Kick-off: eight-rotor crop sprayer

Contract sprayers and mid-sized farms ask our dealers for a battery octocopter that treats wet, steep or small fields where a tractor can't go. They carry it in a van and rig it alone at the field's edge. We plan 240 a year at a middle price, so cost matters, but so does a machine that can be repaired.

What it has to do:
- Carry 10 L (10 kg) of water-diluted spray and put it all out in one flight of 0.18 h, at up to 3.5 bar.
- Wet a strip at least 5 m wide from 1 m above the crop.
- Fly on two of the packs that our dealers already stock and charge: 22.2 V, 16 Ah, 180 x 65 x 75 mm, 1.93 kg each, giving 44.4 V together.
- Weigh no more than 15 kg without packs, and less than 30 kg at take-off.
- Each rotor is rated for 72 N at full power.
- Measure no more than 2 m across the turning blades.
- Fold without tools and with its propellers on, to 1.1 m square and 850 mm high, standing on its own feet. No loose piece may be longer than 1.25 m.
- Take a level 3 g landing with a full tank, for when a flight is broken off.

It works in its own spray mist and in full sun, and gets hosed down every evening. The pilot must be able to tell nose from tail at a distance. The radio is our usual nine-channel 2.4 GHz set.

We have machining, sheet-metal, plastics and welding shops in house or nearby, and regular suppliers for castings, mouldings, rubber, composites, circuit boards, coatings and catalogue parts.

**Design reasoning**

**Lift, blades and battery**

I start with mass. My first budget is 3.4 kg for the hub, 6.0 kg for eight arms with their rotors, 1.3 kg for the legs, 1.2 kg for the tank and 1.3 kg for pump and boom. That makes 13.2 kg, or 17.1 kg with packs and 27.1 kg with a full tank: 266 N to hold up. Eight rotors at 72 N give 576 N, 2.2 times the loaded weight.

Blade size is a matter of room. Eight motors on a circle of diameter C stand 0.383 C apart. With 60 mm between tips, 23-inch propellers need a 1,680 mm circle and reach 2.27 m over the blades, which is too wide. 20-inch ones just fit, at 1.99 m, but the longer arms need taller legs if they fold downward. I take 18-inch (457 mm) propellers on a 1,350 mm circle. The motors are then 517 mm apart and the blades span 1,807 mm.

Does the battery last? In a loaded hover each rotor lifts 33 N on a 0.164 m² disc, ideally for 300 W. With an overall efficiency of 0.56, eight rotors take 4.3 kW full and 2.2 kW empty, about 3.2 kW on average while the tank empties. Over 0.18 h that is 580 Wh of the packs' 710 Wh, so the flight fits with about a fifth in reserve.

The motor is a bought 6010 outrunner, 220 rpm per volt, driving the propeller directly. It is good for 1.1 N·m steadily and 1.6 N·m at peak. Torque follows thrust, so a loaded hover asks for 33/72 x 1.6 = 0.73 N·m. Full thrust draws 37 A, within the 60 A speed controller and the 45 A arm plug.

**Folding eight arms by hand**

Arms could swing sideways like a pinwheel. The motors would then lie on a 520 mm radius, 1.11 m over opposite motors, where folding down gives about 1.0 m over the blades. Thrust would also rock an upright pin on its clearance. So the arms fold down, about level pins on a 192 mm radius, through 74 degrees. The propellers stay on, turned across the arms, and the package is about 1.0 m square. This sets the hub's height. With its underside at 510 mm, the folded motor mounts would clear the ground by only 9 mm, and a field's edge is rough. At 550 mm they clear it by 49 mm.

Full thrust at 483 mm from the pivot is 35 N·m. A forked block carries a bridge over the arm's socket, and a hand knob turns an M8 screw through it, 26 mm outside the pivot. The screw bears on the floor of a hole in the socket with 35/0.026 = 1.3 kN. The same nose keeps the arm from dropping, because the hole's wall can't get past it. The nose is wider than the thread, so after 3.6 turns it stops in a recess under the bridge and can't be lost.

A freed arm shouldn't fall on someone's hand, and a level one pulls with about 2.8 N·m. Three nested disc springs would draw the pin's head on to the socket with 2 kN. With a friction coefficient of 0.15 the faces would then hold 2 kN x (4.75 + 5.75) mm x 0.15 = 3.2 N·m, which is thin cover for fingers. So there are four springs: 2.6 kN x 10.5 mm x 0.15 = 4.1 N·m, and 5.2 N·m at 0.19. I want this tested wet: below 0.10 a level arm would fall, and the springs would have to be stronger.

The arm is a 7075-T6 tube, 28 x 0.8 mm. At the socket's mouth it sees 72 N x 0.425 m = 31 N·m, and with a section modulus of 452 mm³ that is 68 MPa, far below its yield of about 500 MPa. Split clamps hold both ends, and an M3 screw in a hole in the wall keeps the tube in and the rotor upright. The screws' tips stand about 2 mm into the bore at most, so the leads still pass. Sockets, blocks and motor mounts are milled from 6061: at 1,920 of each a year a die could be argued for, but the bores, slits and seats would still need machining. The front blocks, knobs and mounts are anodised red and the rest black, which shows the pilot the nose.

**A dry hub that opens**

Two 3 mm plates, 40 mm apart, take each arm's moment as a pair of forces of about 35/0.043 = 810 N. They are phenolic laminate, routed without tooling. Carbon sheet would be stiffer, but it costs more and conducts, and a 44.4 V board stands 8 mm above the bottom plate. Tabbed side walls and the hinge blocks close the sides. The top plate has a 296 mm opening under a sealed lid, so boards, receiver and flight controller can be changed with the frame closed.

The packs lie end to end on a deck over the lid, 33 mm to one side of centre, which leaves room beside them for two plugs, whose sockets stand on the power board and pass through the lid. A plug that shakes loose ends the flight, so a hook-and-loop strap, its ends screwed to two posts on the lid, runs over both plugs between their leads. It opens by hand. The smaller plugs get a bead of silicone, which peels off for a repair. The packs work in series through a 175 A fuse. Pump and regulator board have fuses of their own, and two converters, either of which is enough, make the 5 V. Each arm's leads loop behind its hinge, where they pay out 23 mm as it folds, and a slit foam bung shuts the cable way round them. The compass sits on a thin mast, away from the heavy leads.

**Ten litres and a wide strip**

Nozzles under the motors would need no boom. The outermost would be 624 mm from the middle, and 110 degree cones from 1 m would wet only 4.1 m. So I carry a boom on the rear legs, with nozzles at 445, 890 and 1,335 mm each side: 2 x (1.335 + 1.43) = 5.5 m. It is 18 mm tube in three lengths. The outer halves slide into holders and lock with snap buttons. The joints are cut at 45 degrees, so a half goes home only with its nozzles down.

Four 0.55 mm and two 0.7 mm orifices have 1.72 mm² together. At 3.5 bar, less 0.15 bar for the anti-drip valves, and with a discharge coefficient of 0.41, they pass about 1.1 L/min and empty the tank in 9 minutes. The inner pair is the larger and leans 10 degrees inward to cover the strip under the aircraft.

The tank is rotationally moulded in HDPE, which suits 240 a year and a closed shape, and asks for an even 3 mm wall and generous radii. It is 240 mm deep, to pass between leg tubes that leave 246 mm. Two deep grooves in its top act as baffles. The filler spout rises beyond the hub's edge, so air leaves as the tank fills. Neck, outlet and six hanging lugs are turned from HDPE and spin-welded on. The liquid runs down through a valve, a screw-off filter and a bought diaphragm pump.

The legs are two bent hoops of 18 x 2 mm 6061 tube with a 648 mm track. At 3 g each foot takes 200 N, 212 mm outside the nearest clamp: 42.4 N·m over 363 mm³ is 117 MPa, against a yield of about 240.

**Building it**

Arms, hinges, tank, pump and boom are built separately. Posts, power board and hinges go on the bottom plate, then legs, walls and top plate. Arms and tank follow, then the electronics through the opening, the lid, deck and mast, the boom, the packs, and the propellers last. With the lid off, a damaged arm comes out once its clamp screw, pin screw, power plug, signal lead and bung are free.

**Against the brief**

- 10 L in one flight of 0.18 h: met on paper, with about 10.5 L to the tank's brim, 9 minutes and about 80 % of the charge; to be measured and flown.
- 3.5 bar: met by the ratings of the pump, 3.5 bar, and of tee, hoses and unions, 10 bar; the nozzle bodies and blanking plugs are to be tested with water.
- 5 m strip: met by geometry at 5.5 m, but the dose thins toward the edges, so passes must overlap. Rotor wash is to be tested.
- Mass: 13.3 kg without packs and 27.2 kg at take-off, 0.1 kg over my first budget; both are estimates to be weighed.
- 72 N a rotor: safe flight at full thrust is missed, because the 175 A fuse can blow. The tube has ample margin; thrust, lock and clamps are to be tested on a stand.
- 2 m over the blades: met, 1,807 mm.
- Folding: met, about 1.0 m square and 789 mm high. The lowest point of the folded mounts is 501 mm below the hub's underside, so they have 550 - 501 = 49 mm under them, less what the foam boots give; rough ground, and rigging by one person, are to be tried. The longest loose piece is a boom half of 1,126 mm, or 1,163 mm with the free end of its hose.
- 3 g landing: the hoops hold when level; the laminate at their clamps and the tank's welded lugs are to be tested. On two feet only, the hoops come close to yield, at 234 of 240 MPa, so the steepest ground for a loaded landing has to be worked out before release.
- Mist, washing and sun: to be tested. Hoops, skids and boom are bare aluminium, and some sprays will mark them, so they must be anodised; the model doesn't show that yet.
- Dealers' packs and nine-channel radio: met, both have their place.
- Nose from tail: red fittings in front; how far off they can be told is to be tested.
- Price: not costed; pieces and assembly have yet to be priced at 240 a year.

Some weak spots remain. All rotors at full thrust draw about 300 A, which the 175 A fuse stands only in short bursts. A fuse that blows in flight drops 27 kg, so safe flight at full thrust is missed. A larger fuse that opens only on a short circuit must take its place; its size has to be worked out against leads, plugs and packs, and the model doesn't have it yet. The packs are in series, so losing one ends the flight, and for that case the distance people must keep has to be worked out from height, speed and slope. At low flow the spray grows coarse.

Next:
1. Settle the fuse, the distance people must keep and the steepest ground for a loaded landing; until then it isn't released to fly.
2. Try the folding on rough ground, and the pivots' grip when wet.

design.py (build123d, millimetres) builds the pieces and their assembly, and ends with product, the parts list, where each made piece names the folder of its shop programs. Its other words: bodies: what moves as one, the first standing still; joins: how the copies of a body hold; joints: a tree, each at 0 in the pose drawn; stops: copies that meet at the end of a range; cables: drawn only; order: each copy with the way it comes from, and how far; show: about six seconds of the product at work; carries: the load of its use; yearly: how many are made in a year; spec: the ratings, loads, sizes and flows of such a product; drives: what moves each axis; tools: tool points with their payload; balances: it walks, flies, swims or balances. Part 1 of 3:

FILE: design.py
"""Eight-rotor crop sprayer with folding arms, a 10 L tank and a six-nozzle boom. The nose points to -Y."""
import functools
import math

from build123d import *


# ---- Threads: pitch, clearance hole
PITCH = {3: 0.5, 4: 0.7, 5: 0.8, 6: 1, 8: 1.25}
CLEAR = {3: 3.4, 4: 4.5, 5: 5.5}
LEAD_IN = 0.5
RUBBER_GRIP, PLASTIC_GRIP = 0.6, 0.09  # oversize of what is pushed in
G14_D, G14_PITCH, G14_CORE = 13.157, 1.337, 11.8  # ISO 228 G1/4

# ---- Hub: two plates with side walls between them
LAMINATE = "phenolic laminate"
SPAR = "aluminium 7075-T6"
HUB_Z, PLATE_T, HUB_GAP = 550, 3, 40  # high enough for the folded arms to clear rough ground, by 49
FLOOR_Z = HUB_Z + PLATE_T
ROOF_Z = FLOOR_Z + HUB_GAP
TOP_Z = ROOF_Z + PLATE_T
LID_D, LID_OPENING = 324, 296  # the service lid carries deck and mast
SEAL_T, LID_GAP, LID_WASHER = 1.5, 1, (7, 3.2)  # the lid's foam seal is squeezed down to the washers that lie in it
LID_UNDER = TOP_Z + LID_GAP
LID_Z = LID_UNDER + PLATE_T
APOTHEM, PLATE_CORNER = 204, 2.5
ARM_ANGLES = [(247.5 + 45 * k) % 360 for k in range(8)]  # the first two arms are the red ones at the nose
WALL_ANGLES = [(270 + 45 * k) % 360 for k in range(8)]
WALL_R, WALL_T, WALL_L, BLOCK_PLAY = 199, 2, 116, 0.4  # walls and top plate close on the sides of the hinge blocks
TAB_AT, TAB_W, TAB_ROOT, SLOT_W = 32, 20, 1.2, 2.2  # tabs and slots
SLOT_L = TAB_W + 2 * TAB_ROOT + SLOT_W
LAMP_D = 5
POST_R, POST_DEPTH = 154, 8
GROMMET_AT, GPS_GROMMET_AT = (0, 169), (6, 72)
GROMMET_HOLE, GROMMET_BORE, GROMMET_OD, GROMMET_F, GROMMET_LIP = 12, 7, 16, 2, 0.7
AERIAL_AT, AERIAL_D, AERIAL_L, AERIAL_HEAD = (-140, 0), 4.4, 32, (7, 2)
TIE_W, TIE_T, TIE_HEAD, TIE_LEADS = 3.6, 1, (5.5, 4, 5.5), 4.4  # cable ties

# ---- Hinge block, about its pivot: X outward, Z up
PIVOT_R, PIVOT_UP = 192, 8
PIVOT_Z = FLOOR_Z + PIVOT_UP
DIHEDRAL, FOLD = 6, 74
BLOCK_W, BLOCK_BACK, BLOCK_NOSE, BLOCK_FOOT, BLOCK_CHIN, BLOCK_CORNER = 44, -32, 38, 14, 30, 3
BLOCK_SEAT = HUB_GAP - PIVOT_UP
BRIDGE_FROM, BRIDGE_UNDER, BRIDGE_TOP = 12, 40, 53
FORK_W, FORK_Y, FORK_BACK, FORK_CORNER = 35.2, 0.1, -8, 5.5  # the socket is pressed against the cheek at -Y
TUNNEL_W, TUNNEL_H = 28, 32  # cable way
TUNNEL_Z = HUB_GAP / 2 - PIVOT_UP
BLOCK_SCREWS = [(x, y) for x in (-26, -14) for y in (-18, 18)]
BLOCK_THREAD = 8.5
BLOCK_MIDDLE, BLOCK_POCKET_D, BLOCK_POCKET = -20, 16, 6  # a pocket in each side
BLOCK_DOWELS = [(BLOCK_MIDDLE, y) for x, y in BLOCK_SCREWS[:2]]
DOWEL_D, DOWEL_L, PIN_HOLE = 3, 8, 3.1
BUNG_X, BUNG_T, BUNG_HOLE, BUNG_HOLE_Z, BUNG_SLIT = -19, 8, 9, 17, 0.6  # slit foam round the leads shuts the cable way
LOCK_X, LOCK_M, LOCK_RELIEF, LOCK_RELIEF_D = 26, 8, 3, 6.2
# The screw's nose bears on the floor of a hole in the socket. It is wider than the thread, and stops in a recess under the bridge when the arm is free
LOCK_HOLE, LOCK_PLAY, LOCK_IN, LOCK_NOSE, LOCK_RECESS, LOCK_LEAD = 10.5, 0.3, 4, 4.5, 5, 1.5
LOCK_FREE = (LOCK_RECESS + LOCK_IN - LOCK_NOSE) / PITCH[LOCK_M]  # turns
KNOB_D, KNOB_H, KNOB_UP, KNOB_NECK, KNOB_EDGE, KNOB_BORE, KNOB_GRIP = 28, 10, 2, 20, 1, 6, 0.08
KNOB_RING = (7.5, 2.5)  # O-ring, squeezed under the knob, that keeps it from shaking loose
# Friction pivot: four nested disc springs draw the pin's head on to the socket with 2.6 kN. The bronze flanges then hold about 4 N m at a friction coefficient of 0.15, against the level arm's 2.8
PIN_D, PIN_PLAY, PIN_HEAD, PIN_HEAD_H, PIN_SHANK, PIN_L, PIN_M, PIN_RUN_OUT, PIN_SLOT = 8, 0.03, 11, 5.5, 39, 51, 6, 2, (1.5, 1.5)
DISCS, DISC_OD, DISC_ID, DISC_T, DISC_CONE, DISC_SQUEEZE = 4, 12.5, 6.2, 0.7, 0.3, 0.22  # DIN 2093 A
SHIM = (13, 7, 0.5)  # DIN 988
BUSH_OD, BUSH_L, BUSH_FLANGE, BUSH_WALL = 10, 7.5, 15, 1

# ---- Arm, about the pivot: X along the tube
TUBE_D, TUBE_WALL, TUBE_UP, TUBE_FROM, TUBE_L = 28, 0.8, 15, 8, 443
TUBE_BORE = TUBE_D + 0.1
SOCKET_W, SOCKET_L, SOCKET_D, SOCKET_ROOT = 33, 60, 34, 12
LUG_R, LUG_HEEL, SOCKET_BROW, KEEL = 7.5, 3, 29, -10
PAD_FROM, PAD_TO = 16, 42
EAR_W, EAR_BLEND, SPOT_PLAY = 16, 5.5, 0.5
CABLE_WAY, CABLE_OFF, SOCKET_SLEEVE_L, SLEEVE_WALL = 21, 2.5, 12, 1  # an XT60 plug passes through the sleeves
SOCKET_CLAMP = (53, -4)
SOCKET_PIN_X, MOUNT_PIN_FROM_END = 16, 5  # at each end a screw enters a hole in the tube's wall: it keeps the tube in and the rotor's axis upright
SAW_D, SLIT, SLIT_THROUGH, SOCKET_SAW_TO = 50, 1.5, 2, 42

# ---- Motor mount, about the motor's axis on its seat
MOTOR_R, SEAT_Z = 675, HUB_Z + 85
MOUNT_H, DRUM_D, NOSE_W, NOSE_TO, NOSE_CORNER, NECK_W, NECK_FROM, MOUNT_BLEND = 30, 62, 44, 62, 12, 36, -48, 6.5
COLLAR_TO, COLLAR_H = -35.5, 8
SLEEVE_D, SLEEVE_L, SLEEVE_BORE_L = 33, 42, 50
SLEEVE_SCREWS, SLEEVE_SCREW_UP, SLEEVE_SAW_TO = (6, 17), 18.5, 24
MOUNT_WALL, MOUNT_ROOF, POCKET_CORNER, BOSS_D = 2, 4, 4.5, 7  # pocket for the speed controller
MOUNT_CABLE_L, MOUNT_SLEEVE_L = 12, 8
PHASE_SLOT_X, PHASE_SLOT_W, PHASE_SLOT_L = 48.5, 10, 26
SHEET = "aluminium 5052-H32"
COVER_T, COVER_THREAD = 1.5, 7.5
COVER_SCREWS = [(0, -27), (0, 27), (58, 0)]
DRAIN_AT, DRAIN_D = (-21, 0), 4
ESC_SIZE, ESC_X = (54, 34, 15), 13
MR60_X, MR60_W, MR60_T, MR60_BODY, MR60_PLUG_L = -25, 20, 8, 8, 14  # Amass MR60, on top of the speed controller

# ---- Motor 6010 and propeller 18 x 6.5
MOTOR_D, MOTOR_H, MOTOR_BASE_D, MOTOR_BASE_T = 67, 27, 60, 6.5
STATOR_D, STATOR_Z, STATOR_H, STATOR_SEAT, STATOR_SLOTS, MAGNETS = 60, 9.5, 10, 22, 24, 28
SHAFT_D, BEARING_OD, BEARING_W, BEARING_Z = 8, 16, 5, (1, 14.5)
RING_Z, RING_H, BELL_T, BELL_HUB = 7.5, 15, 3, 6.5
MOTOR_BOLT_CIRCLE, PROP_PILOT, PROP_BOLTS = 32, 6, 18
MOTOR_SCREWS = [(MOTOR_BOLT_CIRCLE / 2 * math.cos(a), MOTOR_BOLT_CIRCLE / 2 * math.sin(a)) for a in map(math.radians, range(45, 360, 90))]
PROP_SCREWS = [(-PROP_BOLTS / 2, 0), (PROP_BOLTS / 2, 0)]
PROP_D, PROP_HUB_D, PROP_HUB_H, PROP_CAP_D, PROP_CAP_T = 457, 28, 8, 27, 2
# radius, chord, thickness, pitch angle, height
BLADE = [(8, 20, 6, 0, 4), (22, 22, 5.5, 9, 4.2), (40, 31, 4.5, 20, 6), (65, 43, 4, 21, 7), (95, 46, 3.6, 16, 7), (130, 42, 3, 12, 7),
         (170, 33, 2.4, 9, 7), (205, 22, 1.7, 7.5, 7), (221, 14, 1.2, 7, 7), (PROP_D / 2, 6, 0.8, 7, 7)]
PROP_POSE = [35, 145, 20, 115, 20, 50, 65, 75]

# ---- Battery deck, packs and GPS mast
DECK_POST, DECK_CORNER, DECK_SINK = 15, 4, 6.72  # countersinks for ISO 10642 M3
DECK_Z = LID_Z + DECK_POST
PACK_W, PACK_L, PACK_H, PACK_EDGE, PACK_GAP, PACK_X, PACK_Y = 65, 180, 75, 4, 2, -33, -6  # the packs balance the boom
DECK_L = 320  # the packs overhang it
PACK_PAD_T, PACK_PAD_HOLE = 2, 8
PACK_Z = DECK_Z + PLATE_T + PACK_PAD_T
STRAP_W, STRAP_T, STRAP_AT = 20, 1.5, (-145, -35, 35, 145)
QS10_W, QS10_T, QS10_POLES, QS10_H, QS10_PLUG_H, QS10_PIN = 34, 17, 17, 39, 58, 6.5  # QS10 anti-spark pair
QS10_AT = [(21, y) for y in (-15, 15)]
PLUG_STRAP_W, PLUG_STRAP_END = 8, 5  # the strap over the battery plugs passes between their leads
PLUG_STRAP_POSTS = [(QS10_AT[0][0], y) for y in (-31, 31)]
QS10_PLAY, QS10_RIM, QS10_CORNER = 1, 3, 3
QS10_SEAL_T, QS10_SEAL_GAP = 3, 2  # foam between the sockets' rims and the lid
ALARM_SIZE, ALARM_AT = (24, 10, 24), [(-20, -40, HUB_Z + 205), (60, 10, HUB_Z + 203)]
DECK_POSTS = [(x, y - PACK_Y) for x in (-22, 22) for y in (-122, 0, 122)]
MAST_AT, MAST_D, MAST_L, MAST_IN, MAST_TIES = (6, 100), 6, 172, 10, (60, 115)
MAST_FOOT_D, MAST_FOOT_T, MAST_BOSS_D, MAST_FOOT_H, MAST_FOOT_BOLTS = 28, 3, 13, 13, 20
MAST_BORE, MAST_SET_AT = MAST_D + 0.1, 5
MAST_FLAT, MAST_FLAT_L = 2.2, 8  # the set screws bear on flats, which keep the compass's heading
MAST_SCREWS = [(0, -MAST_FOOT_BOLTS / 2), (0, MAST_FOOT_BOLTS / 2)]
GPS_D, GPS_H, GPS_THREAD = 70, 11, 6
GPS_Z = LID_Z + 2 * (MAST_FOOT_H - MAST_IN) + MAST_L

# ---- Boards and electronics in the hub
VOLTS = 44.4
BOARD_POST = 8
BOARD_Z = FLOOR_Z + BOARD_POST
PDB_D, PDB_T, BOARD_HOLE = 140, 2, 3.2
PDB_POSTS = [(x, y) for x in (-36, 36) for y in (-36, 36)]
FUSE_X, FUSE_SCREWS, FUSE_BLADE, FUSE_CASE = 47.5, 30, (12, 41, 0.8), (12, 16, 8)  # MIDI
TERMINAL_D, TERMINAL_H = 10, 8
XT60_R, XT60_W, XT60_H, XT60_POLES, XT60_BODY, XT60_PLUG_L = 60, 15.6, 8.2, 7.2, (-2, 8), 18  # Amass XT60PW
XT30_R, XT30_W, XT30_T, XT30_POLES, XT30_BODY, XT30_PLUG_L = 61, 10.2, 5.2, 5, 4, 11  # Amass XT30U
TRAY_POST, TRAY_W, TRAY_BAR = 11, 42, 12
TRAY_Z = BOARD_Z + PDB_T + TRAY_POST
LID_POST, LID_POSTS = LID_UNDER - TRAY_Z - PLATE_T, PDB_POSTS[2:]  # two of the tray's posts go on up to the lid
DAMPER_T, FC_X, FC_SIZE = 2, -19, (32, 46, 13)
FC_Z = TRAY_Z + PLATE_T + DAMPER_T
RX_AT, RX_SIZE = (-100, 0), (46, 26, 14)
XT60_PIN, XT30_PIN = 2.7, 1.8
AUX_AT, AUX_W, AUX_L, AUX_T, AUX_CORNER = (0, -118), 56, 52, 1.6, 4  # the regulator board
AUX_POSTS = [(x, y) for x in (-23, 23) for y in (-21, 21)]
AUX_IN, AUX_SIGNAL = (-10, 21), (9, 21)
SIGNAL_W, SIGNAL_T, SIGNAL_BODY, SIGNAL_PLUG_L = 9.9, 5.75, 3, 8  # JST XH, 3 poles

# ---- Landing gear
TUBING = "aluminium 6061-T6"
LEG_D, LEG_WALL, HOOP_Y, HOOP_CORNER_X, HOOP_BEND, SPLAY = 18, 2, 132, 196, 54, 14  # the hoops pass inside the hinges' screws
CLAMP_W, CLAMP_T, CLAMP_BACK, CLAMP_GAP, CLAMP_SCREWS, CLAMP_CORNER = 34, 8, 12, 0.6, 26, 2
CLAMP_X = (-108, -31, 31, 108)
HOOP_Z = HUB_Z - CLAMP_BACK
BOOT_D, BOOT_L, BOOT_END = 50, 100, 5  # foam
SKID_Z, SKID_L, SKID_WALL = BOOT_D / 2, 520, 1.5
TEE_W, TEE_H, TEE_STOP, TEE_BOLT = 24, 50, 14, 32
LEG_BORE = LEG_D + 0.2


def leg_x(z):
    return HOOP_CORNER_X + (HOOP_Z - z) * math.tan(math.radians(SPLAY))


LEG_L = (HOOP_Z - SKID_Z) / math.cos(math.radians(SPLAY)) - TEE_STOP  # from the hoop's corner

# ---- Tank, about the middle of its top
HANGER_L, LUG_H, LUG_D, LUG_FLANGE, LUG_HOLE = 30, 11, 14, 36, 12  # the tank hangs by six welded lugs
INSERT_OD, INSERT_L = 6, 10
HANGERS = [(x, y) for x in (-95, 0, 95) for y in (-82, 82)]
TANK_Z = HUB_Z - HANGER_L - LUG_H
TANK_WALL, TANK_EDGE, TANK_CORNER = 3, 20, 24
TANK_D = 240  # it passes between the legs
TANK_SIDE = [(190, 0), (190, -102), (90, -131), (30, -138)]
TANK_H = -TANK_SIDE[-1][1]
SPOUT = [(150, -98), (352, -6), (352, 16), (282, 16), (130, -4)]  # its roof rises from the tank's top, so that all air leaves by the filler
SPOUT_W, SPOUT_EDGE, SPOUT_CORNER, SPOUT_BLEND = 70, 8, 10, 6
BAFFLE_X, BAFFLE_W, BAFFLE_L, BAFFLE_DEEP, BAFFLE_EDGE = 48, 28, 160, 36, 8
FILLER_X, FILLER_Z, FILLER_HOLE, FILLER_BORE = 315, SPOUT[2][1], 36, 31
FILLER_M, FILLER_PITCH, FILLER_FLANGE, FILLER_FLANGE_T, FILLER_RELIEF, FILLER_H = 42, 2, 48, 3, 4, 19
CAP_D, CAP_H, CAP_TOP, CAP_RELIEF, CAP_RELIEF_D, CAP_VENT, VENT_BORE = 52, 18, 3, 5, 43, 6, 1.5
GASKET_D, GASKET_T, GASKET_SQUEEZE = CAP_RELIEF_D + 0.4, 2, 0.35
OUTLET_HOLE, OUTLET_FLANGE, OUTLET_D, OUTLET_H, OUTLET_THREAD, OUTLET_CORE, OUTLET_BORE = 18, 30, 24, 16, 11.5, 15, 10  # in the middle of the sump
OUTLET_RING, OUTLET_SEAT_D, OUTLET_SEAT = (13, 2), 18, 1.6  # O-ring under the valve's shoulder
OUTLET_Z = TANK_Z - TANK_H - OUTLET_H
VALVE_L, VALVE_THREAD, VALVE_AF, VALVE_BORE, VALVE_BALL, VALVE_STEM, VALVE_H = 42, 9, 20, 8, 11.2, 5, 27
VALVE_Z = OUTLET_Z + VALVE_THREAD - VALVE_L / 2
FILTER_D, FILTER_DROP, FILTER_REACH, FILTER_STOP, FILTER_BORE, FILTER_ROOF = 32, 16, 34, 16, 22, 5  # line filter, about its outlet's axis; it is cleaned with the valve shut
BOWL_M, BOWL_PITCH, BOWL_THREAD, BOWL_H, BOWL_FLOOR, SCREEN_BORE = 27, 1.5, 8, 30, 3, 12
SUCTION_Z = VALVE_Z - VALVE_L / 2 - FILTER_DROP

# ---- Boom, pump and hoses
BOOM_L, BOOM_WALL, BOOM_Z, NOZZLE_PITCH = 2780, 1, HUB_Z - 333, 445
HOLDER_FRONT, HOLDER_BACK, HOLDER_H, HOLDER_IN, HOLDER_OUT, HOLDER_CORNER, HOLDER_THREAD = 20, 12, 24, 24, 46, 6, 7
HOLDER_BOLT_X, HOLDER_SLEEVE_FROM, HOLDER_SLEEVE_D = -16, 18, 22
BOOM_MITRE = 45  # the tubes meet on a slant, so that a half goes home only with its nozzles down
BUTTON_X, BUTTON_D, BUTTON_STAND, BUTTON_HOLES = 28, 5, 3, (5.3, 5.5)  # a snap button locks each half; its holes in tube and holder
LEAF_W, LEAF_T, LEAF_L, LEAF_BEND, LEAF_GRIP, BUTTON_PRESS = 6, 0.5, 32, 2.4, 0.2, 7
BOOM_Y = HOOP_Y + CLAMP_BACK + HOLDER_FRONT
BOOM_JOINT = round(leg_x(BOOM_Z))
BOOM_HALF_L = BOOM_L / 2 - BOOM_JOINT
HOLDER_HOLES = [(sx * CLAMP_SCREWS / 2 * math.cos(math.radians(SPLAY)), sx * CLAMP_SCREWS / 2 * math.sin(math.radians(SPLAY)) * sz) for sz in (1, -1) for sx in (-1, 1)]
BOOM_PULL = 350
HOSE_D, HOSE_BORE, SUCTION_D, SUCTION_BORE, HOSE_BEND, HOSE_SAG, HOSE_DROP = 6, 4, 8, 5.5, 40, 7, 24
FITTING_D, FITTING_REACH, FITTING_STOP = 12, 18, 5
UNION_X = 225
EYE_D, EYE_W, EYE_POST, EYE_TOP, EYE_THREAD = 22, 10, 8, 11.5, 6  # nozzles and unions are screwed through the boom
NOZZLE_STEM, NOZZLE_TIP = 48, 14
# The six 110 degree cones give from 0.25 L/min, with the anti-drip valves just open, to 1.1 L/min at 3.5 bar, the tank in 9 minutes.
# The inner pair is larger and leans inward, to cover the strip under the aircraft
ORIFICE, INNER_ORIFICE, INNER_LEAN = 0.55, 0.7, 10
PUMP_X, PUMP_Y, PUMP_BODY, PUMP_CAN, PUMP_BOSS, PUMP_HOSE_IN = 90, 70, 48, 42, 9, 16  # the pump, about its ports
PUMP_FOOT_H, PUMP_FLANGE_T, PUMP_SLEEVE_D, PUMP_TIE_X = 6, 4, 6, -101
SUCTION_RUN, SUCTION_ANGLE, SUCTION_BEND = math.hypot(PUMP_X, PUMP_Y), math.degrees(math.atan2(PUMP_Y, PUMP_X)), 35
PUMP_FEET = [(x, y) for x in (-88, -38) for y in (-30, 30)]
PUMP_PLATE_Z = BOOM_Z - CLAMP_BACK - PLATE_T
PUMP_Z = PUMP_PLATE_Z + PLATE_T + PUMP_FOOT_H + PUMP_BODY / 2
PUMP_PLATE_X, PUMP_PLATE_Y, PUMP_PLATE_CORNER, PUMP_PORT_HOLE = (-104, 16), (-40, BOOM_Y - PUMP_Y + 20), 8, 17
PUMP_CLAMPS = (-92, 4)

UP = (Align.CENTER, Align.CENTER, Align.MIN)
X, Y, Z = Vector(1, 0, 0), Vector(0, 1, 0), Vector(0, 0, 1)


# ==== Features that many pieces share

def rod(at, way, d, length, mode=Mode.ADD):
    with Locations(Plane(at, z_dir=way)):
        Cylinder(d / 2, length, align=UP, mode=mode)


def hole(at, way, d, depth):
    rod(at, way, d, depth, Mode.SUBTRACT)


def lead_in(at, way, d):
    with Locations(Plane(at, z_dir=way)):
        Cone(d / 2 + LEAD_IN, d / 2 - LEAD_IN, 2 * LEAD_IN, align=UP, mode=Mode.SUBTRACT)


def drilled_depth(m, thread):
    return thread + 2 * PITCH[m]


def tapped(at, way, m, thread):
    """A blind thread and the end of its core hole."""
    hole(at, way, m, thread)
    hole(at, way, m - PITCH[m], drilled_depth(m, thread))


def brick(at, size, mode=Mode.ADD):
    with Locations(at):
        Box(*size, align=UP, mode=mode)


def turn(point, angle):
    c, s = math.cos(math.radians(angle)), math.sin(math.radians(angle))
    return point[0] * c - point[1] * s, point[0] * s + point[1] * c


def half_section(points):
    """The (radius, z) outline of a round piece."""
    with BuildSketch(Plane.XZ) as section:
        with BuildLine():
            Polyline(*points, close=True)
        make_face()
    return section.sketch


def outline(points, radius=0, plane=Plane.XY):
    with BuildSketch(plane) as sketch:
        with BuildLine():
            Polyline(*points, close=True)
        make_face()
        if radius:
            fillet(sketch.vertices(), radius)
    return sketch.sketch


def make_flat(shape, thickness, holes=(), windows=()):
    """A piece of sheet with round holes (diameter, centres) and windows."""
    with BuildPart() as sheet:
        extrude(shape, thickness, dir=Z)
        for d, centres in holes:
            with Locations(*[(x, y, thickness) for x, y in centres]):
                Hole(d / 2)
        for window in windows:
            extrude(window, thickness, dir=Z, mode=Mode.SUBTRACT)
    return sheet.part


def rounded(at, width, length, radius):
    with BuildSketch() as sketch:
        with Locations(at):
            RectangleRounded(width, length, radius)
    return sketch.sketch


def disc(d):
    with BuildSketch() as sketch:
        Circle(d / 2)
    return sketch.sketch


# ==== Hub

BLOCK_HOLES = [turn((PIVOT_R + x, y), a) for a in ARM_ANGLES for x, y in BLOCK_SCREWS]
HUB_POSTS = [turn((POST_R, 0), a) for a in WALL_ANGLES]
HOOP_SCREWS = [(x, y + s * CLAMP_SCREWS / 2) for y in (-HOOP_Y, HOOP_Y) for x in CLAMP_X for s in (-1, 1)]
AUX_HOLES = [(AUX_AT[0] + x, AUX_AT[1] + y) for x, y in AUX_POSTS]
DOWEL_HOLES = [turn((PIVOT_R + x, y), a) for a in ARM_ANGLES for x, y in BLOCK_DOWELS]
DECK_HOLES = [(PACK_X + x, PACK_Y + y) for x, y in DECK_POSTS]
MAST_HOLES = [(MAST_AT[0] + x, MAST_AT[1] + y) for x, y in MAST_SCREWS]
BOTTOM_HOLES = [(PIN_HOLE, DOWEL_HOLES), (CLEAR[3], HUB_POSTS + HOOP_SCREWS + PDB_POSTS + AUX_HOLES), (CLEAR[4], BLOCK_HOLES + [AERIAL_AT]), (CLEAR[5], HANGERS), (GROMMET_HOLE, [GROMMET_AT])]
TOP_HOLES = [(CLEAR[3], HUB_POSTS), (CLEAR[4], BLOCK_HOLES)]
LID_HOLES = [(CLEAR[3], HUB_POSTS + LID_POSTS + DECK_HOLES + PLUG_STRAP_POSTS + MAST_HOLES), (GROMMET_HOLE, [GPS_GROMMET_AT])]
SEAL_HOLES = [(LID_WASHER[0], HUB_POSTS), (LID_OPENING, [(0, 0)])]


def plate_outline(notch_from, notch_w):
    """An octagon with a notch for a hinge at each corner."""
    half = math.radians(22.5)
    edge = (APOTHEM - notch_w / 2 * math.sin(half)) / math.cos(half)
    notch = [(edge, -notch_w / 2), (PIVOT_R + notch_from, -notch_w / 2), (PIVOT_R + notch_from, notch_w / 2), (edge, notch_w / 2)]
    return outline([turn(p, a) for a in ARM_ANGLES for p in notch], PLATE_CORNER)


def bottom_outline():
    return plate_outline(FORK_BACK - 1, FORK_W + 2)


def top_outline():
    return plate_outline(0, BLOCK_W + BLOCK_PLAY)


def wall_slots():
    with BuildSketch() as slots:
        with PolarLocations(WALL_R, 8), Locations((0, -TAB_AT), (0, TAB_AT)):
            SlotOverall(SLOT_L, SLOT_W, rotation=90)
    return slots.sketch


def socket_windows(play):
    return [rounded(at, QS10_W + play, QS10_T + play, QS10_CORNER + play / 2) for at in QS10_AT]


def make_hub_plate(shape, holes, windows=()):
    """On the face toward the walls, the slots have a lead-in for the tabs."""
    with BuildPart() as plate:
        add(make_flat(shape, PLATE_T, holes, windows))
        extrude(wall_slots(), PLATE_T, mode=Mode.SUBTRACT)
        chamfer(plate.edges(Select.LAST).group_by(Axis.Z)[-1], LEAD_IN)
    return plate.part


def make_bottom_plate():
    return make_hub_plate(bottom_outline(), BOTTOM_HOLES)


def make_top_plate():
    return make_hub_plate(top_outline(), TOP_HOLES, [disc(LID_OPENING)])


def make_lid():
    return make_flat(disc(LID_D), PLATE_T, LID_HOLES, socket_windows(QS10_PLAY))


def make_lid_seal():
    return make_flat(disc(LID_D), SEAL_T, SEAL_HOLES)


def socket_seal_outline():
    x, y = QS10_AT[1]
    return rounded((x, 0), QS10_W + 2 * QS10_RIM, 2 * y + QS10_T + 2 * QS10_RIM, QS10_CORNER + QS10_RIM)


def make_socket_seal():
    return make_flat(socket_seal_outline(), QS10_SEAL_T, windows=socket_windows(0))


def wall_outline():
    with BuildSketch() as wall:
        Rectangle(WALL_L, HUB_GAP)
        with Locations((-TAB_AT, 0), (TAB_AT, 0)):
            Rectangle(TAB_W, HUB_GAP + 2 * PLATE_T)
        fillet(wall.vertices().filter_by(lambda v: abs(v.X) < WALL_L / 2 - 1), TAB_ROOT)
    return wall.sketch


LAMP_HOLES = [(LAMP_D + 0.1, [(0, 0)])]


def make_side_wall():
    return make_flat(wall_outline(), WALL_T)


def make_front_wall():
    return make_flat(wall_outline(), WALL_T, LAMP_HOLES)


def tray_outline():
    """Two fingers pass the battery sockets."""
    span = 2 * PDB_POSTS[-1][0]
    with BuildSketch() as tray:
        Rectangle(span + TRAY_BAR, span + TRAY_BAR)
        with Locations((TRAY_W, 0)):
            Rectangle(span + TRAY_BAR, span - TRAY_BAR, mode=Mode.SUBTRACT)
        fillet(tray.vertices(), TRAY_BAR / 3)
    return tray.sketch


TRAY_HOLES = [(CLEAR[3], PDB_POSTS)]


def make_controller_tray():
    return make_flat(tray_outline(), PLATE_T, TRAY_HOLES)


def damper_outline():
    return rounded((0, 0), FC_SIZE[0] - 2, FC_SIZE[1] - 2, 3)


def make_damping_pad():
    return make_flat(damper_outline(), DAMPER_T)


def xt30_pins(*sockets):
    return [(x + s * XT30_POLES / 2, y) for x, y in sockets for s in (-1, 1)]


QS10_PINS = [[(x + s * QS10_POLES / 2, y) for s in (-1, 1)] for x, y in QS10_AT]  # inner pole, outer pole
TERMINALS = [(FUSE_X, s * FUSE_SCREWS / 2) for s in (-1, 1)]
XT30_AT = [(0, XT30_R), (0, -XT30_R)]  # pump, regulator board


def make_power_board():
    arms = [turn((XT60_R, s * XT60_POLES / 2), a) for a in ARM_ANGLES for s in (-1, 1)]
    return make_flat(disc(PDB_D), PDB_T, [(BOARD_HOLE, PDB_POSTS), (QS10_PIN, QS10_PINS[0] + QS10_PINS[1] + TERMINALS), (XT60_PIN, arms), (XT30_PIN, xt30_pins(*XT30_AT))])


def make_regulator_board():
    return make_flat(rounded((0, 0), AUX_W, AUX_L, AUX_CORNER), AUX_T, [(BOARD_HOLE, AUX_POSTS), (XT30_PIN, xt30_pins(AUX_IN))])


# ==== Battery deck and mast

DECK_DRILLS = [(CLEAR[3], DECK_POSTS)]
PAD_HOLES = [(PACK_PAD_HOLE, DECK_POSTS)]


def deck_outline():
    return rounded((0, 0), PACK_W, DECK_L, DECK_CORNER)


def make_battery_deck():
    with BuildPart() as deck:
        add(make_flat(deck_outline(), PLATE_T, DECK_DRILLS))
        with Locations(*[(x, y, PLATE_T) for x, y in DECK_POSTS]):
            CounterSinkHole(CLEAR[3] / 2, DECK_SINK / 2, counter_sink_angle=90)
    return deck.part


def pad_outline():
    return rounded((0, 0), PACK_W - 2, DECK_L - 2, DECK_CORNER)


def make_battery_pad():
    return make_flat(pad_outline(), PACK_PAD_T, PAD_HOLES)


def mast_foot_section():
    r, boss, edge = MAST_FOOT_D / 2, MAST_BOSS_D / 2, LEAD_IN
    return [(0, 0), (r, 0), (r, MAST_FOOT_T), (boss + edge, MAST_FOOT_T), (boss, MAST_FOOT_T + edge), (boss, MAST_FOOT_H - edge), (boss - edge, MAST_FOOT_H), (0, MAST_FOOT_H)]


def make_mast_foot():
    """Turned over, it is also the seat of the GPS head."""
    with BuildPart() as foot:
        revolve(half_section(mast_foot_section()), Axis.Z)
        hole((0, 0, MAST_FOOT_H), -Z, MAST_BORE, MAST_IN)
        hole((0, 0, MAST_FOOT_H - MAST_SET_AT), X, 3, MAST_BOSS_D)  # M3 set screw
        for x, y in MAST_SCREWS:
            hole((x, y, 0), Z, CLEAR[3], MAST_FOOT_T)
    return foot.part


def make_mast():
    with BuildPart() as mast:
        Cylinder(MAST_D / 2, MAST_L, align=UP)
        for z in (0, MAST_L - MAST_FLAT_L):
            brick((MAST_FLAT + MAST_D / 2, 0, z), (MAST_D, MAST_D, MAST_FLAT_L), Mode.SUBTRACT)
    return mast.part


# ==== Hinge

def block_profile():
    return outline([(BLOCK_BACK, -PIVOT_UP), (BLOCK_FOOT, -PIVOT_UP), (BLOCK_NOSE, BLOCK_CHIN), (BLOCK_NOSE, BRIDGE_TOP), (BLOCK_BACK, BRIDGE_TOP)], BLOCK_CORNER, Plane.XZ)


def fork_section():
    """The room between the cheeks, open below."""
    height = 2 * (BRIDGE_UNDER + PIVOT_UP)
    with BuildSketch(Plane.YZ.offset(FORK_BACK)) as fork:
        with Locations((FORK_Y, BRIDGE_UNDER - height / 2)):
            RectangleRounded(FORK_W, height, FORK_CORNER)
    return fork.sketch


def tunnel_section():
    with BuildSketch(Plane.YZ.offset(BLOCK_BACK)) as tunnel:
        with Locations((0, TUNNEL_Z)):
            RectangleRounded(TUNNEL_W, TUNNEL_H, FORK_CORNER)
    return tunnel.sketch


def make_hinge_block():
    with BuildPart() as block:
        extrude(block_profile(), BLOCK_W / 2, both=True)
        extrude(fork_section(), BLOCK_NOSE - FORK_BACK, mode=Mode.SUBTRACT)
        extrude(tunnel_section(), FORK_BACK - BLOCK_BACK, mode=Mode.SUBTRACT)
        brick(((BLOCK_BACK + BRIDGE_FROM) / 2, 0, BLOCK_SEAT), (BRIDGE_FROM - BLOCK_BACK, BLOCK_W, BRIDGE_TOP), Mode.SUBTRACT)  # seat of the top plate
        hole((0, -BLOCK_W / 2, 0), Y, PIN_D, BLOCK_W)
        hole((0, 0, 0), Y, PIN_HEAD, BLOCK_W)
        lead_in((0, BLOCK_W / 2, 0), -Y, PIN_HEAD)
        hole((LOCK_X, 0, BRIDGE_UNDER), Z, LOCK_M, BRIDGE_TOP)
        hole((LOCK_X, 0, BRIDGE_UNDER), Z, LOCK_HOLE, LOCK_RECESS)
        for side in (-1, 1):
            hole((BLOCK_MIDDLE, side * BLOCK_W / 2, TUNNEL_Z), -side * Y, BLOCK_POCKET_D, BLOCK_POCKET)
        for x, y in BLOCK_SCREWS:
            tapped((x, y, BLOCK_SEAT), -Z, 4, BLOCK_THREAD)
            tapped((x, y, -PIVOT_UP), Z, 4, BLOCK_THREAD)
        for x, y in BLOCK_DOWELS:
            hole((x, y, -PIVOT_UP), Z, DOWEL_D, DOWEL_L - PLATE_T + 1)
    return block.part


def bung_outline():
    """About the middle of the cable way. Pushed in, it closes its slit."""
    with BuildSketch() as bung:
        RectangleRounded(TUNNEL_W + RUBBER_GRIP, TUNNEL_H + RUBBER_GRIP, FORK_CORNER)
        with Locations((0, BUNG_HOLE_Z - TUNNEL_Z)):
            Circle(BUNG_HOLE / 2, mode=Mode.SUBTRACT)
            Rectangle(BUNG_SLIT, TUNNEL_H, align=(Align.CENTER, Align.MIN), mode=Mode.SUBTRACT)
    return bung.sketch


def make_cable_bung():
    return make_flat(bung_outline(), BUNG_T)


def socket_profile():
    """Side view: the pad meets the bridge when the arm is raised, the toe meets the fork's back when it is lowered."""
    rise, hang = math.radians(DIHEDRAL), math.radians(FOLD - DIHEDRAL)
    pad = [(x, (BRIDGE_UNDER - x * math.sin(rise)) / math.cos(rise)) for x in (PAD_TO, PAD_FROM)]
    heel = (-LUG_R, (FORK_BACK + LUG_R * math.cos(hang)) / math.sin(hang))
    toe = ((FORK_BACK - KEEL * math.sin(hang)) / math.cos(hang), KEEL)
    with BuildSketch(Plane.XZ) as side:
        with BuildLine():
            Polyline(heel, toe, (SOCKET_L, KEEL), (SOCKET_L, TUBE_UP + SOCKET_D / 2), *pad, (0, SOCKET_BROW), (-LUG_R, LUG_HEEL), close=True)
        make_face()
        fillet(side.vertices().sort_by_distance(heel)[0], LUG_R)
    return side.sketch


def socket_section():
    """The sleeve seen from the arm's tip, with the pad above and the clamp's ears below."""
    with BuildSketch(Plane.YZ.offset(SOCKET_ROOT)) as section:
        with Locations((0, TUBE_UP)):
            Circle(SOCKET_D / 2)
            Rectangle(SOCKET_W, SOCKET_D + 1, mode=Mode.INTERSECT)
            Rectangle(EAR_W, 2 * (TUBE_UP - KEEL))
        fillet(section.vertices().filter_by(lambda v: abs(abs(v.X) - EAR_W / 2) < 0.01 and abs(v.Y - TUBE_UP) < SOCKET_D / 2), EAR_BLEND)
    return section.sketch


def saw_cut(plane, start, end):
    """What a slitting saw takes as its centre runs from start to end."""
    with BuildSketch(plane) as cut:
        SlotCenterPoint(((start[0] + end[0]) / 2, (start[1] + end[1]) / 2), end, SAW_D)
    return cut.sketch


SAW_OFF = TUBE_D / 2 - SLIT_THROUGH + SAW_D / 2  # from the tube's axis to the saw's
LOCK_AT = Vector(LOCK_X, 0, BRIDGE_UNDER).rotate(Axis.Y, DIHEDRAL)
LOCK_WAY = Vector(0, 0, -1).rotate(Axis.Y, DIHEDRAL)


def clamp_screw_hole(at, m, head):
    """Across a slit, from +Y: spot face, clearance in the near ear, thread in the far one."""
    hole(at + Y * (EAR_W / 2), Y, head + SPOT_PLAY, SOCKET_W)
    hole(at, Y, CLEAR[m], EAR_W)
    hole(at, -Y, m, SOCKET_W / 2)


def make_arm_socket():
    with BuildPart() as socket:
        extrude(socket_section(), SOCKET_L - SOCKET_ROOT)
        brick((0, 0, KEEL), (2 * SOCKET_ROOT, SOCKET_W, 2 * (TUBE_UP - KEEL)))
        extrude(socket_profile(), SOCKET_W, both=True, mode=Mode.INTERSECT)
        hole((SOCKET_L, 0, TUBE_UP), -X, TUBE_BORE, SOCKET_L - TUBE_FROM)
        lead_in((SOCKET_L, 0, TUBE_UP), -X, TUBE_BORE)
        hole((SOCKET_L, 0, TUBE_UP + CABLE_OFF), -X, CABLE_WAY, SOCKET_L + LUG_R)
        hole((0, -SOCKET_W / 2, 0), Y, BUSH_OD, SOCKET_W)
        for side in (-1, 1):
            lead_in((0, side * SOCKET_W / 2, 0), -side * Y, BUSH_OD)
        hole((SOCKET_PIN_X, 0, KEEL), Z, 3, TUBE_UP - KEEL)
        clamp_screw_hole(Vector(SOCKET_CLAMP[0], 0, SOCKET_CLAMP[1]), 4, 7)
        hole(LOCK_AT, LOCK_WAY, LOCK_HOLE, LOCK_IN)
        lead_in(LOCK_AT, LOCK_WAY, LOCK_HOLE)
        extrude(saw_cut(Plane.XZ, (SOCKET_L + SAW_D, TUBE_UP - SAW_OFF), (SOCKET_SAW_TO, TUBE_UP - SAW_OFF)), SLIT / 2, both=True, mode=Mode.SUBTRACT)
    return socket.part


def pin_section():
    """z = 0 is the face of the head that presses on the bush."""
    head, r, end = (PIN_HEAD - PIN_PLAY) / 2, (PIN_D - PIN_PLAY) / 2, PIN_M / 2
    return [(0, PIN_HEAD_H), (head - LEAD_IN, PIN_HEAD_H), (head, PIN_HEAD_H - LEAD_IN), (head, 0), (r, 0), (r, LEAD_IN - PIN_SHANK), (r - LEAD_IN, -PIN_SHANK), (end, -PIN_SHANK),
            (end, LEAD_IN - PIN_L), (end - LEAD_IN, -PIN_L), (0, -PIN_L)]


def make_pivot_pin():
    with BuildPart() as pin:
        revolve(half_section(pin_section()), Axis.Z)
        brick((0, 0, PIN_HEAD_H - PIN_SLOT[1]), (PIN_HEAD, *PIN_SLOT), Mode.SUBTRACT)  # for a screwdriver
    return pin.part


LOCK_TIP = BRIDGE_UNDER - BRIDGE_TOP - LOCK_IN
LOCK_SHOULDER = LOCK_TIP + LOCK_NOSE


def lock_screw_section():
    """z = 0 is the top of the bridge. The screw goes in from below; then the knob is pressed on to the knurled shank."""
    shank, r, neck, nose = (KNOB_BORE + KNOB_GRIP) / 2, LOCK_M / 2, LOCK_RELIEF_D / 2, (LOCK_HOLE - LOCK_PLAY) / 2
    top, relief = KNOB_UP + KNOB_H, LOCK_SHOULDER + LOCK_RELIEF
    return [(0, top), (shank - LEAD_IN, top), (shank, top - LEAD_IN), (shank, KNOB_UP), (r - LEAD_IN, KNOB_UP), (r, KNOB_UP - LEAD_IN), (r, relief), (neck, relief), (neck, LOCK_SHOULDER),
            (nose, LOCK_SHOULDER), (nose, LOCK_TIP + LOCK_LEAD), (nose - LEAD_IN, LOCK_TIP), (0, LOCK_TIP)]


def make_lock_screw():
    with BuildPart() as screw:
        revolve(half_section(lock_screw_section()), Axis.Z)
    return screw.part


def knob_section():
    r, neck = KNOB_D / 2, KNOB_NECK / 2
    return [(0, 0), (neck, 0), (r, (r - neck) / 2), (r, KNOB_H - KNOB_EDGE), (r - KNOB_EDGE, KNOB_H), (0, KNOB_H)]


def make_lock_knob():
    with BuildPart() as knob:
        revolve(half_section(knob_section()), Axis.Z)  # the rim is knurled
        hole((0, 0, 0), Z, KNOB_BORE, KNOB_H)
        lead_in((0, 0, 0), Z, KNOB_BORE)
    return knob.part


def make_tube(d, wall, length, holes=(), mitres=(0, 0)):
    """Along X from 0, with holes (x, diameter, way, through both walls). A mitre moves the end's +Y side along +X."""
    with BuildPart() as tube:
        with BuildSketch(Plane.YZ.offset(-d)):
            Circle(d / 2)
            Circle(d / 2 - wall, mode=Mode.SUBTRACT)
        extrude(amount=length + 2 * d)
        for x, mitre, keep in zip((0, length), mitres, (Keep.TOP, Keep.BOTTOM)):
            split(bisect_by=Plane(X * x, z_dir=X.rotate(Axis.Z, -mitre)), keep=keep)
        for x, size, way, through in holes:
            hole(X * x - way * (d / 2), way, size, d if through else d / 2)
    return tube.part


ARM_TUBE_HOLES = [(SOCKET_PIN_X - TUBE_FROM, PIN_HOLE, Z, False), (TUBE_L - MOUNT_PIN_FROM_END, PIN_HOLE, -Y, False)]


def make_arm_tube():
    return make_tube(TUBE_D, TUBE_WALL, TUBE_L, ARM_TUBE_HOLES)


# ==== Motor mount

ALONG_ARM = Vector(1, 0, 0).rotate(Axis.Y, -DIHEDRAL)
MOUTH = Plane(Vector(PIVOT_R - MOTOR_R, 0, PIVOT_Z - SEAT_Z) + Vector(TUBE_FROM + TUBE_L - SLEEVE_BORE_L, 0, TUBE_UP).rotate(Axis.Y, -DIHEDRAL), x_dir=Y, z_dir=ALONG_ARM)
SLEEVE_SIDE = Plane(MOUTH.origin, x_dir=ALONG_ARM, z_dir=-Y)
SLEEVE_HOLES = [SLEEVE_SIDE.from_local_coords((x, SLEEVE_SCREW_UP, 0)) for x in SLEEVE_SCREWS]
MOUNT_PIN = MOUTH.from_local_coords((NECK_W / 2, 0, SLEEVE_BORE_L - MOUNT_PIN_FROM_END))
MOUNT_CABLE_WAY = MOUTH.from_local_coords((0, -CABLE_OFF, SLEEVE_BORE_L))


def mount_outline(neck_from=NECK_FROM):
    with BuildSketch() as plan:
        Circle(DRUM_D / 2)
        Rectangle(NOSE_TO, NOSE_W, align=(Align.MIN, Align.CENTER))
        fillet(plan.vertices().group_by(Axis.X)[-1], NOSE_CORNER)
        if neck_from:
            Rectangle(-neck_from, NECK_W, align=(Align.MAX, Align.CENTER))
        fillet(plan.vertices().filter_by(lambda v: abs(math.hypot(v.X, v.Y) - DRUM_D / 2) < 0.01 and abs(v.Y) > 1), MOUNT_BLEND)
    return plan.sketch


def mount_pocket():
    with BuildSketch() as pocket:
        Circle(DRUM_D / 2 - MOUNT_WALL)
        Rectangle(NOSE_TO - MOUNT_WALL, NOSE_W - 2 * MOUNT_WALL, align=(Align.MIN, Align.CENTER))
        fillet(pocket.vertices().group_by(Axis.X)[-1], NOSE_CORNER - MOUNT_WALL)
        with Locations(*COVER_SCREWS):
            Circle(BOSS_D / 2, mode=Mode.SUBTRACT)
        fillet(pocket.vertices().filter_by(lambda v: any(abs(math.dist((v.X, v.Y), s) - BOSS_D / 2) < 0.01 for s in COVER_SCREWS) and len([e for e in pocket.edges() if v in e.vertices() and e.geom_type == GeomType.CIRCLE and abs(e.radius - BOSS_D / 2) < 0.01]) == 1), POCKET_CORNER)
        fillet(pocket.vertices().filter_by(lambda v: abs(abs(v.Y) - NOSE_W / 2 + MOUNT_WALL) < 0.01 and v.X < DRUM_D / 2), MOUNT_BLEND + MOUNT_WALL)
    return pocket.sketch


def phase_slot():
    with BuildSketch() as slot:
        with Locations((PHASE_SLOT_X, 0)):
            SlotOverall(PHASE_SLOT_L, PHASE_SLOT_W, rotation=90)
    return slot.sketch


def sleeve_section():
    with BuildSketch(MOUTH) as section:
        Circle(SLEEVE_D / 2)
        Rectangle(EAR_W, TUBE_D, align=(Align.CENTER, Align.MIN))
        fillet(section.vertices().filter_by(lambda v: abs(abs(v.X) - EAR_W / 2) < 0.01 and v.Y < SLEEVE_D / 2), EAR_BLEND)
    return section.sketch


def make_motor_mount():
    with BuildPart() as mount:
        extrude(mount_outline(), -MOUNT_H)
        brick(((NECK_FROM + COLLAR_TO) / 2, 0, 0), (COLLAR_TO - NECK_FROM, NECK_W, COLLAR_H))
        split(bisect_by=MOUTH.offset(SLEEVE_L), keep=Keep.TOP)
        extrude(sleeve_section(), SLEEVE_L)
        split(bisect_by=Plane.XY.offset(COLLAR_H), keep=Keep.BOTTOM)
        extrude(Pos(0, 0, -MOUNT_ROOF) * mount_pocket(), -MOUNT_H, mode=Mode.SUBTRACT)
        extrude(phase_slot(), -MOUNT_ROOF, mode=Mode.SUBTRACT)
        hole(MOUTH.origin, ALONG_ARM, TUBE_BORE, SLEEVE_BORE_L)
        lead_in(MOUTH.origin, ALONG_ARM, TUBE_BORE)
        hole(MOUNT_CABLE_WAY, ALONG_ARM, CABLE_WAY, MOUNT_CABLE_L)
        hole(MOUNT_PIN, -Y, 3, NECK_W / 2)
        for x, y in MOTOR_SCREWS:
            hole((x, y, 0), -Z, CLEAR[4], MOUNT_ROOF)
        for x, y in COVER_SCREWS:
            tapped((x, y, -MOUNT_H), Z, 3, COVER_THREAD)
        for at in SLEEVE_HOLES:
            clamp_screw_hole(at, 3, 5.5)
        extrude(saw_cut(SLEEVE_SIDE, (-SAW_D, SAW_OFF), (SLEEVE_SAW_TO, SAW_OFF)), SLIT / 2, both=True, mode=Mode.SUBTRACT)
    return mount.part


COVER_HOLES = [(CLEAR[3], COVER_SCREWS), (DRAIN_D, [DRAIN_AT])]
PROP_CAP_HOLES = [(CLEAR[3], PROP_SCREWS)]


def cover_outline():
    return mount_outline(neck_from=None)


def make_mount_cover():
    return make_flat(cover_outline(), COVER_T, COVER_HOLES)


def make_propeller_cap():
    return make_flat(disc(PROP_CAP_D), PROP_CAP_T, PROP_CAP_HOLES)


# ==== Landing gear and boom

def make_leg_hoop():
    foot = Vector(math.sin(math.radians(SPLAY)), 0, -math.cos(math.radians(SPLAY)))
    feet = [Vector(s * (HOOP_CORNER_X + LEG_L * foot.X), 0, LEG_L * foot.Z) for s in (-1, 1)]
    with BuildPart() as hoop:
        with BuildLine() as path:
            FilletPolyline(feet[0], (-HOOP_CORNER_X, 0, 0), (HOOP_CORNER_X, 0, 0), feet[1], radius=HOOP_BEND)
        with BuildSketch(Plane(feet[1], z_dir=foot)):
            Circle(LEG_D / 2)
            Circle(LEG_D / 2 - LEG_WALL, mode=Mode.SUBTRACT)
        sweep(path=path.line)
        bolt = feet[1] - foot * (TEE_BOLT - TEE_STOP)
        for s in (-1, 1):
            hole((s * bolt.X, -LEG_D / 2, bolt.Z), Y, CLEAR[4], LEG_D)
    return hoop.part


def clamp_profile():
    with BuildSketch() as half:
        with Locations((0, CLAMP_GAP / 2)):
            Rectangle(CLAMP_W, CLAMP_BACK - CLAMP_GAP / 2, align=(Align.CENTER, Align.MIN))
        fillet(half.vertices().group_by(Axis.Y)[-1], CLAMP_CORNER)
        Circle(LEG_D / 2, mode=Mode.SUBTRACT)
    return half.sketch


def make_clamp_half(hole_d):
    """The tube lies along Z."""
    with BuildPart() as half:
        extrude(clamp_profile(), CLAMP_T / 2, both=True)
        for s in (-1, 1):
            hole((s * CLAMP_SCREWS / 2, 0, 0), Y, hole_d, CLAMP_BACK)
    return half.part


def make_clamp_saddle():
    return make_clamp_half(3)  # M3: the plate's screws enter from one side, the cap's from the other


def make_clamp_cap():
    return make_clamp_half(CLEAR[3])


def tee_profile():
    with BuildSketch(Plane.XZ) as side:
        Circle(TEE_W / 2)
        Rectangle(TEE_W, TEE_H, align=(Align.CENTER, Align.MIN))
        fillet(side.vertices().group_by(Axis.Y)[-1], CLAMP_CORNER)
    return side.sketch


def make_skid_tee():
    with BuildPart() as tee:
        extrude(tee_profile(), TEE_W / 2, both=True)
        hole((0, -TEE_W / 2, 0), Y, LEG_BORE, TEE_W)
        hole((0, 0, TEE_H), -Z, LEG_BORE, TEE_H - TEE_STOP)
        for at, way in (((0, -TEE_W / 2, 0), Y), ((0, TEE_W / 2, 0), -Y), ((0, 0, TEE_H), -Z)):
            lead_in(at, way, LEG_BORE)
        hole((0, -TEE_W / 2, TEE_BOLT), Y, CLEAR[4], TEE_W)
        hole((-TEE_W / 2, 0, 0), X, CLEAR[4], TEE_W)
    return tee.part


SKID_HOLES = [(SKID_L / 2 + y, CLEAR[4], -Y, True) for y in (-HOOP_Y, HOOP_Y)]
BOOM_CENTRE_HOLES = [(BOOM_JOINT + s * x, CLEAR[m], -Z, True) for x, m in ((BOOM_JOINT + HOLDER_BOLT_X, 4), (UNION_X, 3)) for s in (-1, 1)]
BOOM_HALF_HOLES = [(BUTTON_X, BUTTON_HOLES[0], -Y, False)] + [(k * NOZZLE_PITCH - BOOM_JOINT, CLEAR[3], -Z, True) for k in (1, 2, 3)]
BOOM_CENTRE_MITRES, BOOM_HALF_MITRES = (-BOOM_MITRE, BOOM_MITRE), (BOOM_MITRE, 0)


def make_skid():
    return make_tube(LEG_D, SKID_WALL, SKID_L, SKID_HOLES)


def make_boom_centre():
    return make_tube(LEG_D, BOOM_WALL, 2 * BOOM_JOINT, BOOM_CENTRE_HOLES, BOOM_CENTRE_MITRES)


def make_boom_half():
    return make_tube(LEG_D, BOOM_WALL, BOOM_HALF_L, BOOM_HALF_HOLES, BOOM_HALF_MITRES)

def holder_section():
    with BuildSketch(Plane.YZ.offset(-HOLDER_IN)) as section:
        with Locations((-HOLDER_FRONT, 0)):
            Rectangle(HOLDER_FRONT + HOLDER_BACK, HOLDER_H, align=(Align.MIN, Align.CENTER))
        chamfer(section.vertices(), HOLDER_CORNER)
    return section.sketch


def make_boom_holder():
    """One piece serves both legs: it has a pair of threads for each slant."""
    with BuildPart() as holder:
        extrude(holder_section(), HOLDER_IN + HOLDER_SLEEVE_FROM)
        rod((0, 0, 0), X, HOLDER_SLEEVE_D, HOLDER_OUT)
        hole((-HOLDER_IN, 0, 0), X, LEG_BORE, HOLDER_IN + HOLDER_OUT)
        lead_in((-HOLDER_IN, 0, 0), X, LEG_BORE)
        lead_in((HOLDER_OUT, 0, 0), -X, LEG_BORE)
        for x, z in HOLDER_HOLES:
            tapped((x, -HOLDER_FRONT, z), Y, 3, HOLDER_THREAD)
        hole((HOLDER_BOLT_X, 0, HOLDER_H / 2), -Z, CLEAR[4], HOLDER_H)
        hole((BUTTON_X, 0, 0), Y, BUTTON_HOLES[1], HOLDER_SLEEVE_D)
    return holder.part


PUMP_CLAMP_HOLES = [(x, BOOM_Y - PUMP_Y + s * CLAMP_SCREWS / 2) for x in PUMP_CLAMPS for s in (-1, 1)]
PUMP_PLATE_HOLES = [(CLEAR[3], PUMP_CLAMP_HOLES), (CLEAR[4], PUMP_FEET), (PUMP_PORT_HOLE, [(0, 0)])]


def pump_plate_outline():
    (x0, x1), (y0, y1) = PUMP_PLATE_X, PUMP_PLATE_Y
    return rounded(((x0 + x1) / 2, (y0 + y1) / 2), x1 - x0, y1 - y0, PUMP_PLATE_CORNER)


def make_pump_plate():
    return make_flat(pump_plate_outline(), PLATE_T, PUMP_PLATE_HOLES)


# ==== Tank

def rounded_slab(side, width, corner, edge, inset):
    """A side view, drawn out along Y, with every edge rounded."""
    with BuildPart() as slab:
        with BuildSketch(Plane.XZ):
            add(outline(side, corner))
            if inset:
                offset(amount=-inset)
        extrude(amount=width / 2 - inset, both=True)
        ends = slab.faces().filter_by(Plane.XZ)
        fillet(ends.edges(), edge - inset)
    return slab.part


@functools.cache
def tank_form(inset=0):
    """The tank's outside, or with an inset of one wall the room inside it."""
    side = [(-x, z) for x, z in TANK_SIDE] + TANK_SIDE[::-1]
    with BuildPart() as form:
        add(rounded_slab(side, TANK_D, TANK_CORNER, TANK_EDGE, inset))
        add(rounded_slab(SPOUT, SPOUT_W, SPOUT_CORNER, SPOUT_EDGE, inset))
        fillet(form.edges(Select.NEW), SPOUT_BLEND + inset)
        with BuildPart(mode=Mode.SUBTRACT) as baffles:
            with BuildSketch(Plane.XY.offset(-BAFFLE_DEEP - inset)):
                with Locations((-BAFFLE_X, 0), (BAFFLE_X, 0)):
                    SlotOverall(BAFFLE_L + 2 * inset, BAFFLE_W + 2 * inset, rotation=90)
            extrude(amount=2 * BAFFLE_DEEP)
            fillet(baffles.edges().group_by(Axis.Z)[0], BAFFLE_EDGE + inset)
        fillet(form.faces().filter_by(Plane.XY).sort_by(SortBy.AREA).filter_by(lambda f: f.center().Z > -TANK_EDGE)[-1].inner_wires().edges(), BAFFLE_EDGE - inset)
    return form.part


TANK_HOLES = [((x, y, 0), -Z, LUG_HOLE) for x, y in HANGERS] + [((FILLER_X, 0, FILLER_Z), -Z, FILLER_HOLE), ((0, 0, -TANK_H), Z, OUTLET_HOLE)]


def make_tank():
    with BuildPart() as tank:
        add(tank_form())
        add(tank_form(TANK_WALL), mode=Mode.SUBTRACT)
        for at, way, d in TANK_HOLES:
            hole(at, way, d, TANK_WALL + 1)
    return tank.part


FILLER_CORE = FILLER_M - 1.5 * FILLER_PITCH
SPIGOT_PLAY = 0.2


def filler_neck_section():
    r, spigot, root, thread_from = FILLER_M / 2, (FILLER_HOLE - SPIGOT_PLAY) / 2, FILLER_CORE / 2, FILLER_FLANGE_T + FILLER_RELIEF
    return [(0, FILLER_H), (root, FILLER_H), (r, FILLER_H - r + root), (r, thread_from), (root, thread_from), (root, FILLER_FLANGE_T), (FILLER_FLANGE / 2, FILLER_FLANGE_T),
            (FILLER_FLANGE / 2, 0), (spigot, 0), (spigot, -TANK_WALL), (0, -TANK_WALL)]


def make_filler_neck():
    with BuildPart() as neck:
        revolve(half_section(filler_neck_section()), Axis.Z)
        hole((0, 0, FILLER_H), -Z, FILLER_BORE, FILLER_H + TANK_WALL)
    return neck.part


CAP_DEEP = CAP_H - CAP_TOP


def filler_cap_section():
    r = CAP_D / 2
    return [(0, 0), (r - KNOB_EDGE, 0), (r, KNOB_EDGE), (r, CAP_H - KNOB_EDGE), (r - KNOB_EDGE, CAP_H), (0, CAP_H)]


def make_filler_cap():
    with BuildPart() as cap:
        revolve(half_section(filler_cap_section()), Axis.Z)  # the rim is knurled
        hole((0, 0, 0), Z, FILLER_M, CAP_DEEP)
        hole((0, 0, CAP_DEEP), -Z, CAP_RELIEF_D, CAP_RELIEF)  # the thread's relief, which holds the gasket
        hole((0, 0, 0), Z, CAP_VENT, CAP_H)
    return cap.part


GASKET_HOLES = [(FILLER_BORE, [(0, 0)])]


def make_cap_gasket():
    return make_flat(disc(GASKET_D), GASKET_T, GASKET_HOLES)


def outlet_section():
    r, flange, spigot, top = OUTLET_D / 2, OUTLET_FLANGE / 2, (OUTLET_HOLE - SPIGOT_PLAY) / 2, OUTLET_H + TANK_WALL
    return [(0, 0), (r - 1, 0), (r, 1), (r, OUTLET_H - FILLER_FLANGE_T), (flange, OUTLET_H - FILLER_FLANGE_T), (flange, OUTLET_H), (spigot, OUTLET_H), (spigot, top), (0, top)]


def make_outlet_boss():
    with BuildPart() as boss:
        revolve(half_section(outlet_section()), Axis.Z)
        hole((0, 0, 0), Z, OUTLET_SEAT_D, OUTLET_SEAT)
        hole((0, 0, 0), Z, G14_D, OUTLET_THREAD)
        hole((0, 0, 0), Z, G14_CORE, OUTLET_CORE)
        hole((0, 0, 0), Z, OUTLET_BORE, OUTLET_H + TANK_WALL)
    return boss.part


def lug_section():
    r, flange, spigot = LUG_D / 2, LUG_FLANGE / 2, (LUG_HOLE - SPIGOT_PLAY) / 2
    return [(0, LUG_H), (r - LEAD_IN, LUG_H), (r, LUG_H - LEAD_IN), (r, FILLER_FLANGE_T), (flange, FILLER_FLANGE_T), (flange, 0), (spigot, 0), (spigot, -TANK_WALL), (0, -TANK_WALL)]


def make_tank_lug():
    """The insert's hole is blind, so that the tank stays shut."""
    with BuildPart() as lug:
        revolve(half_section(lug_section()), Axis.Z)
        hole((0, 0, LUG_H), -Z, INSERT_OD, INSERT_L + 1)
    return lug.part
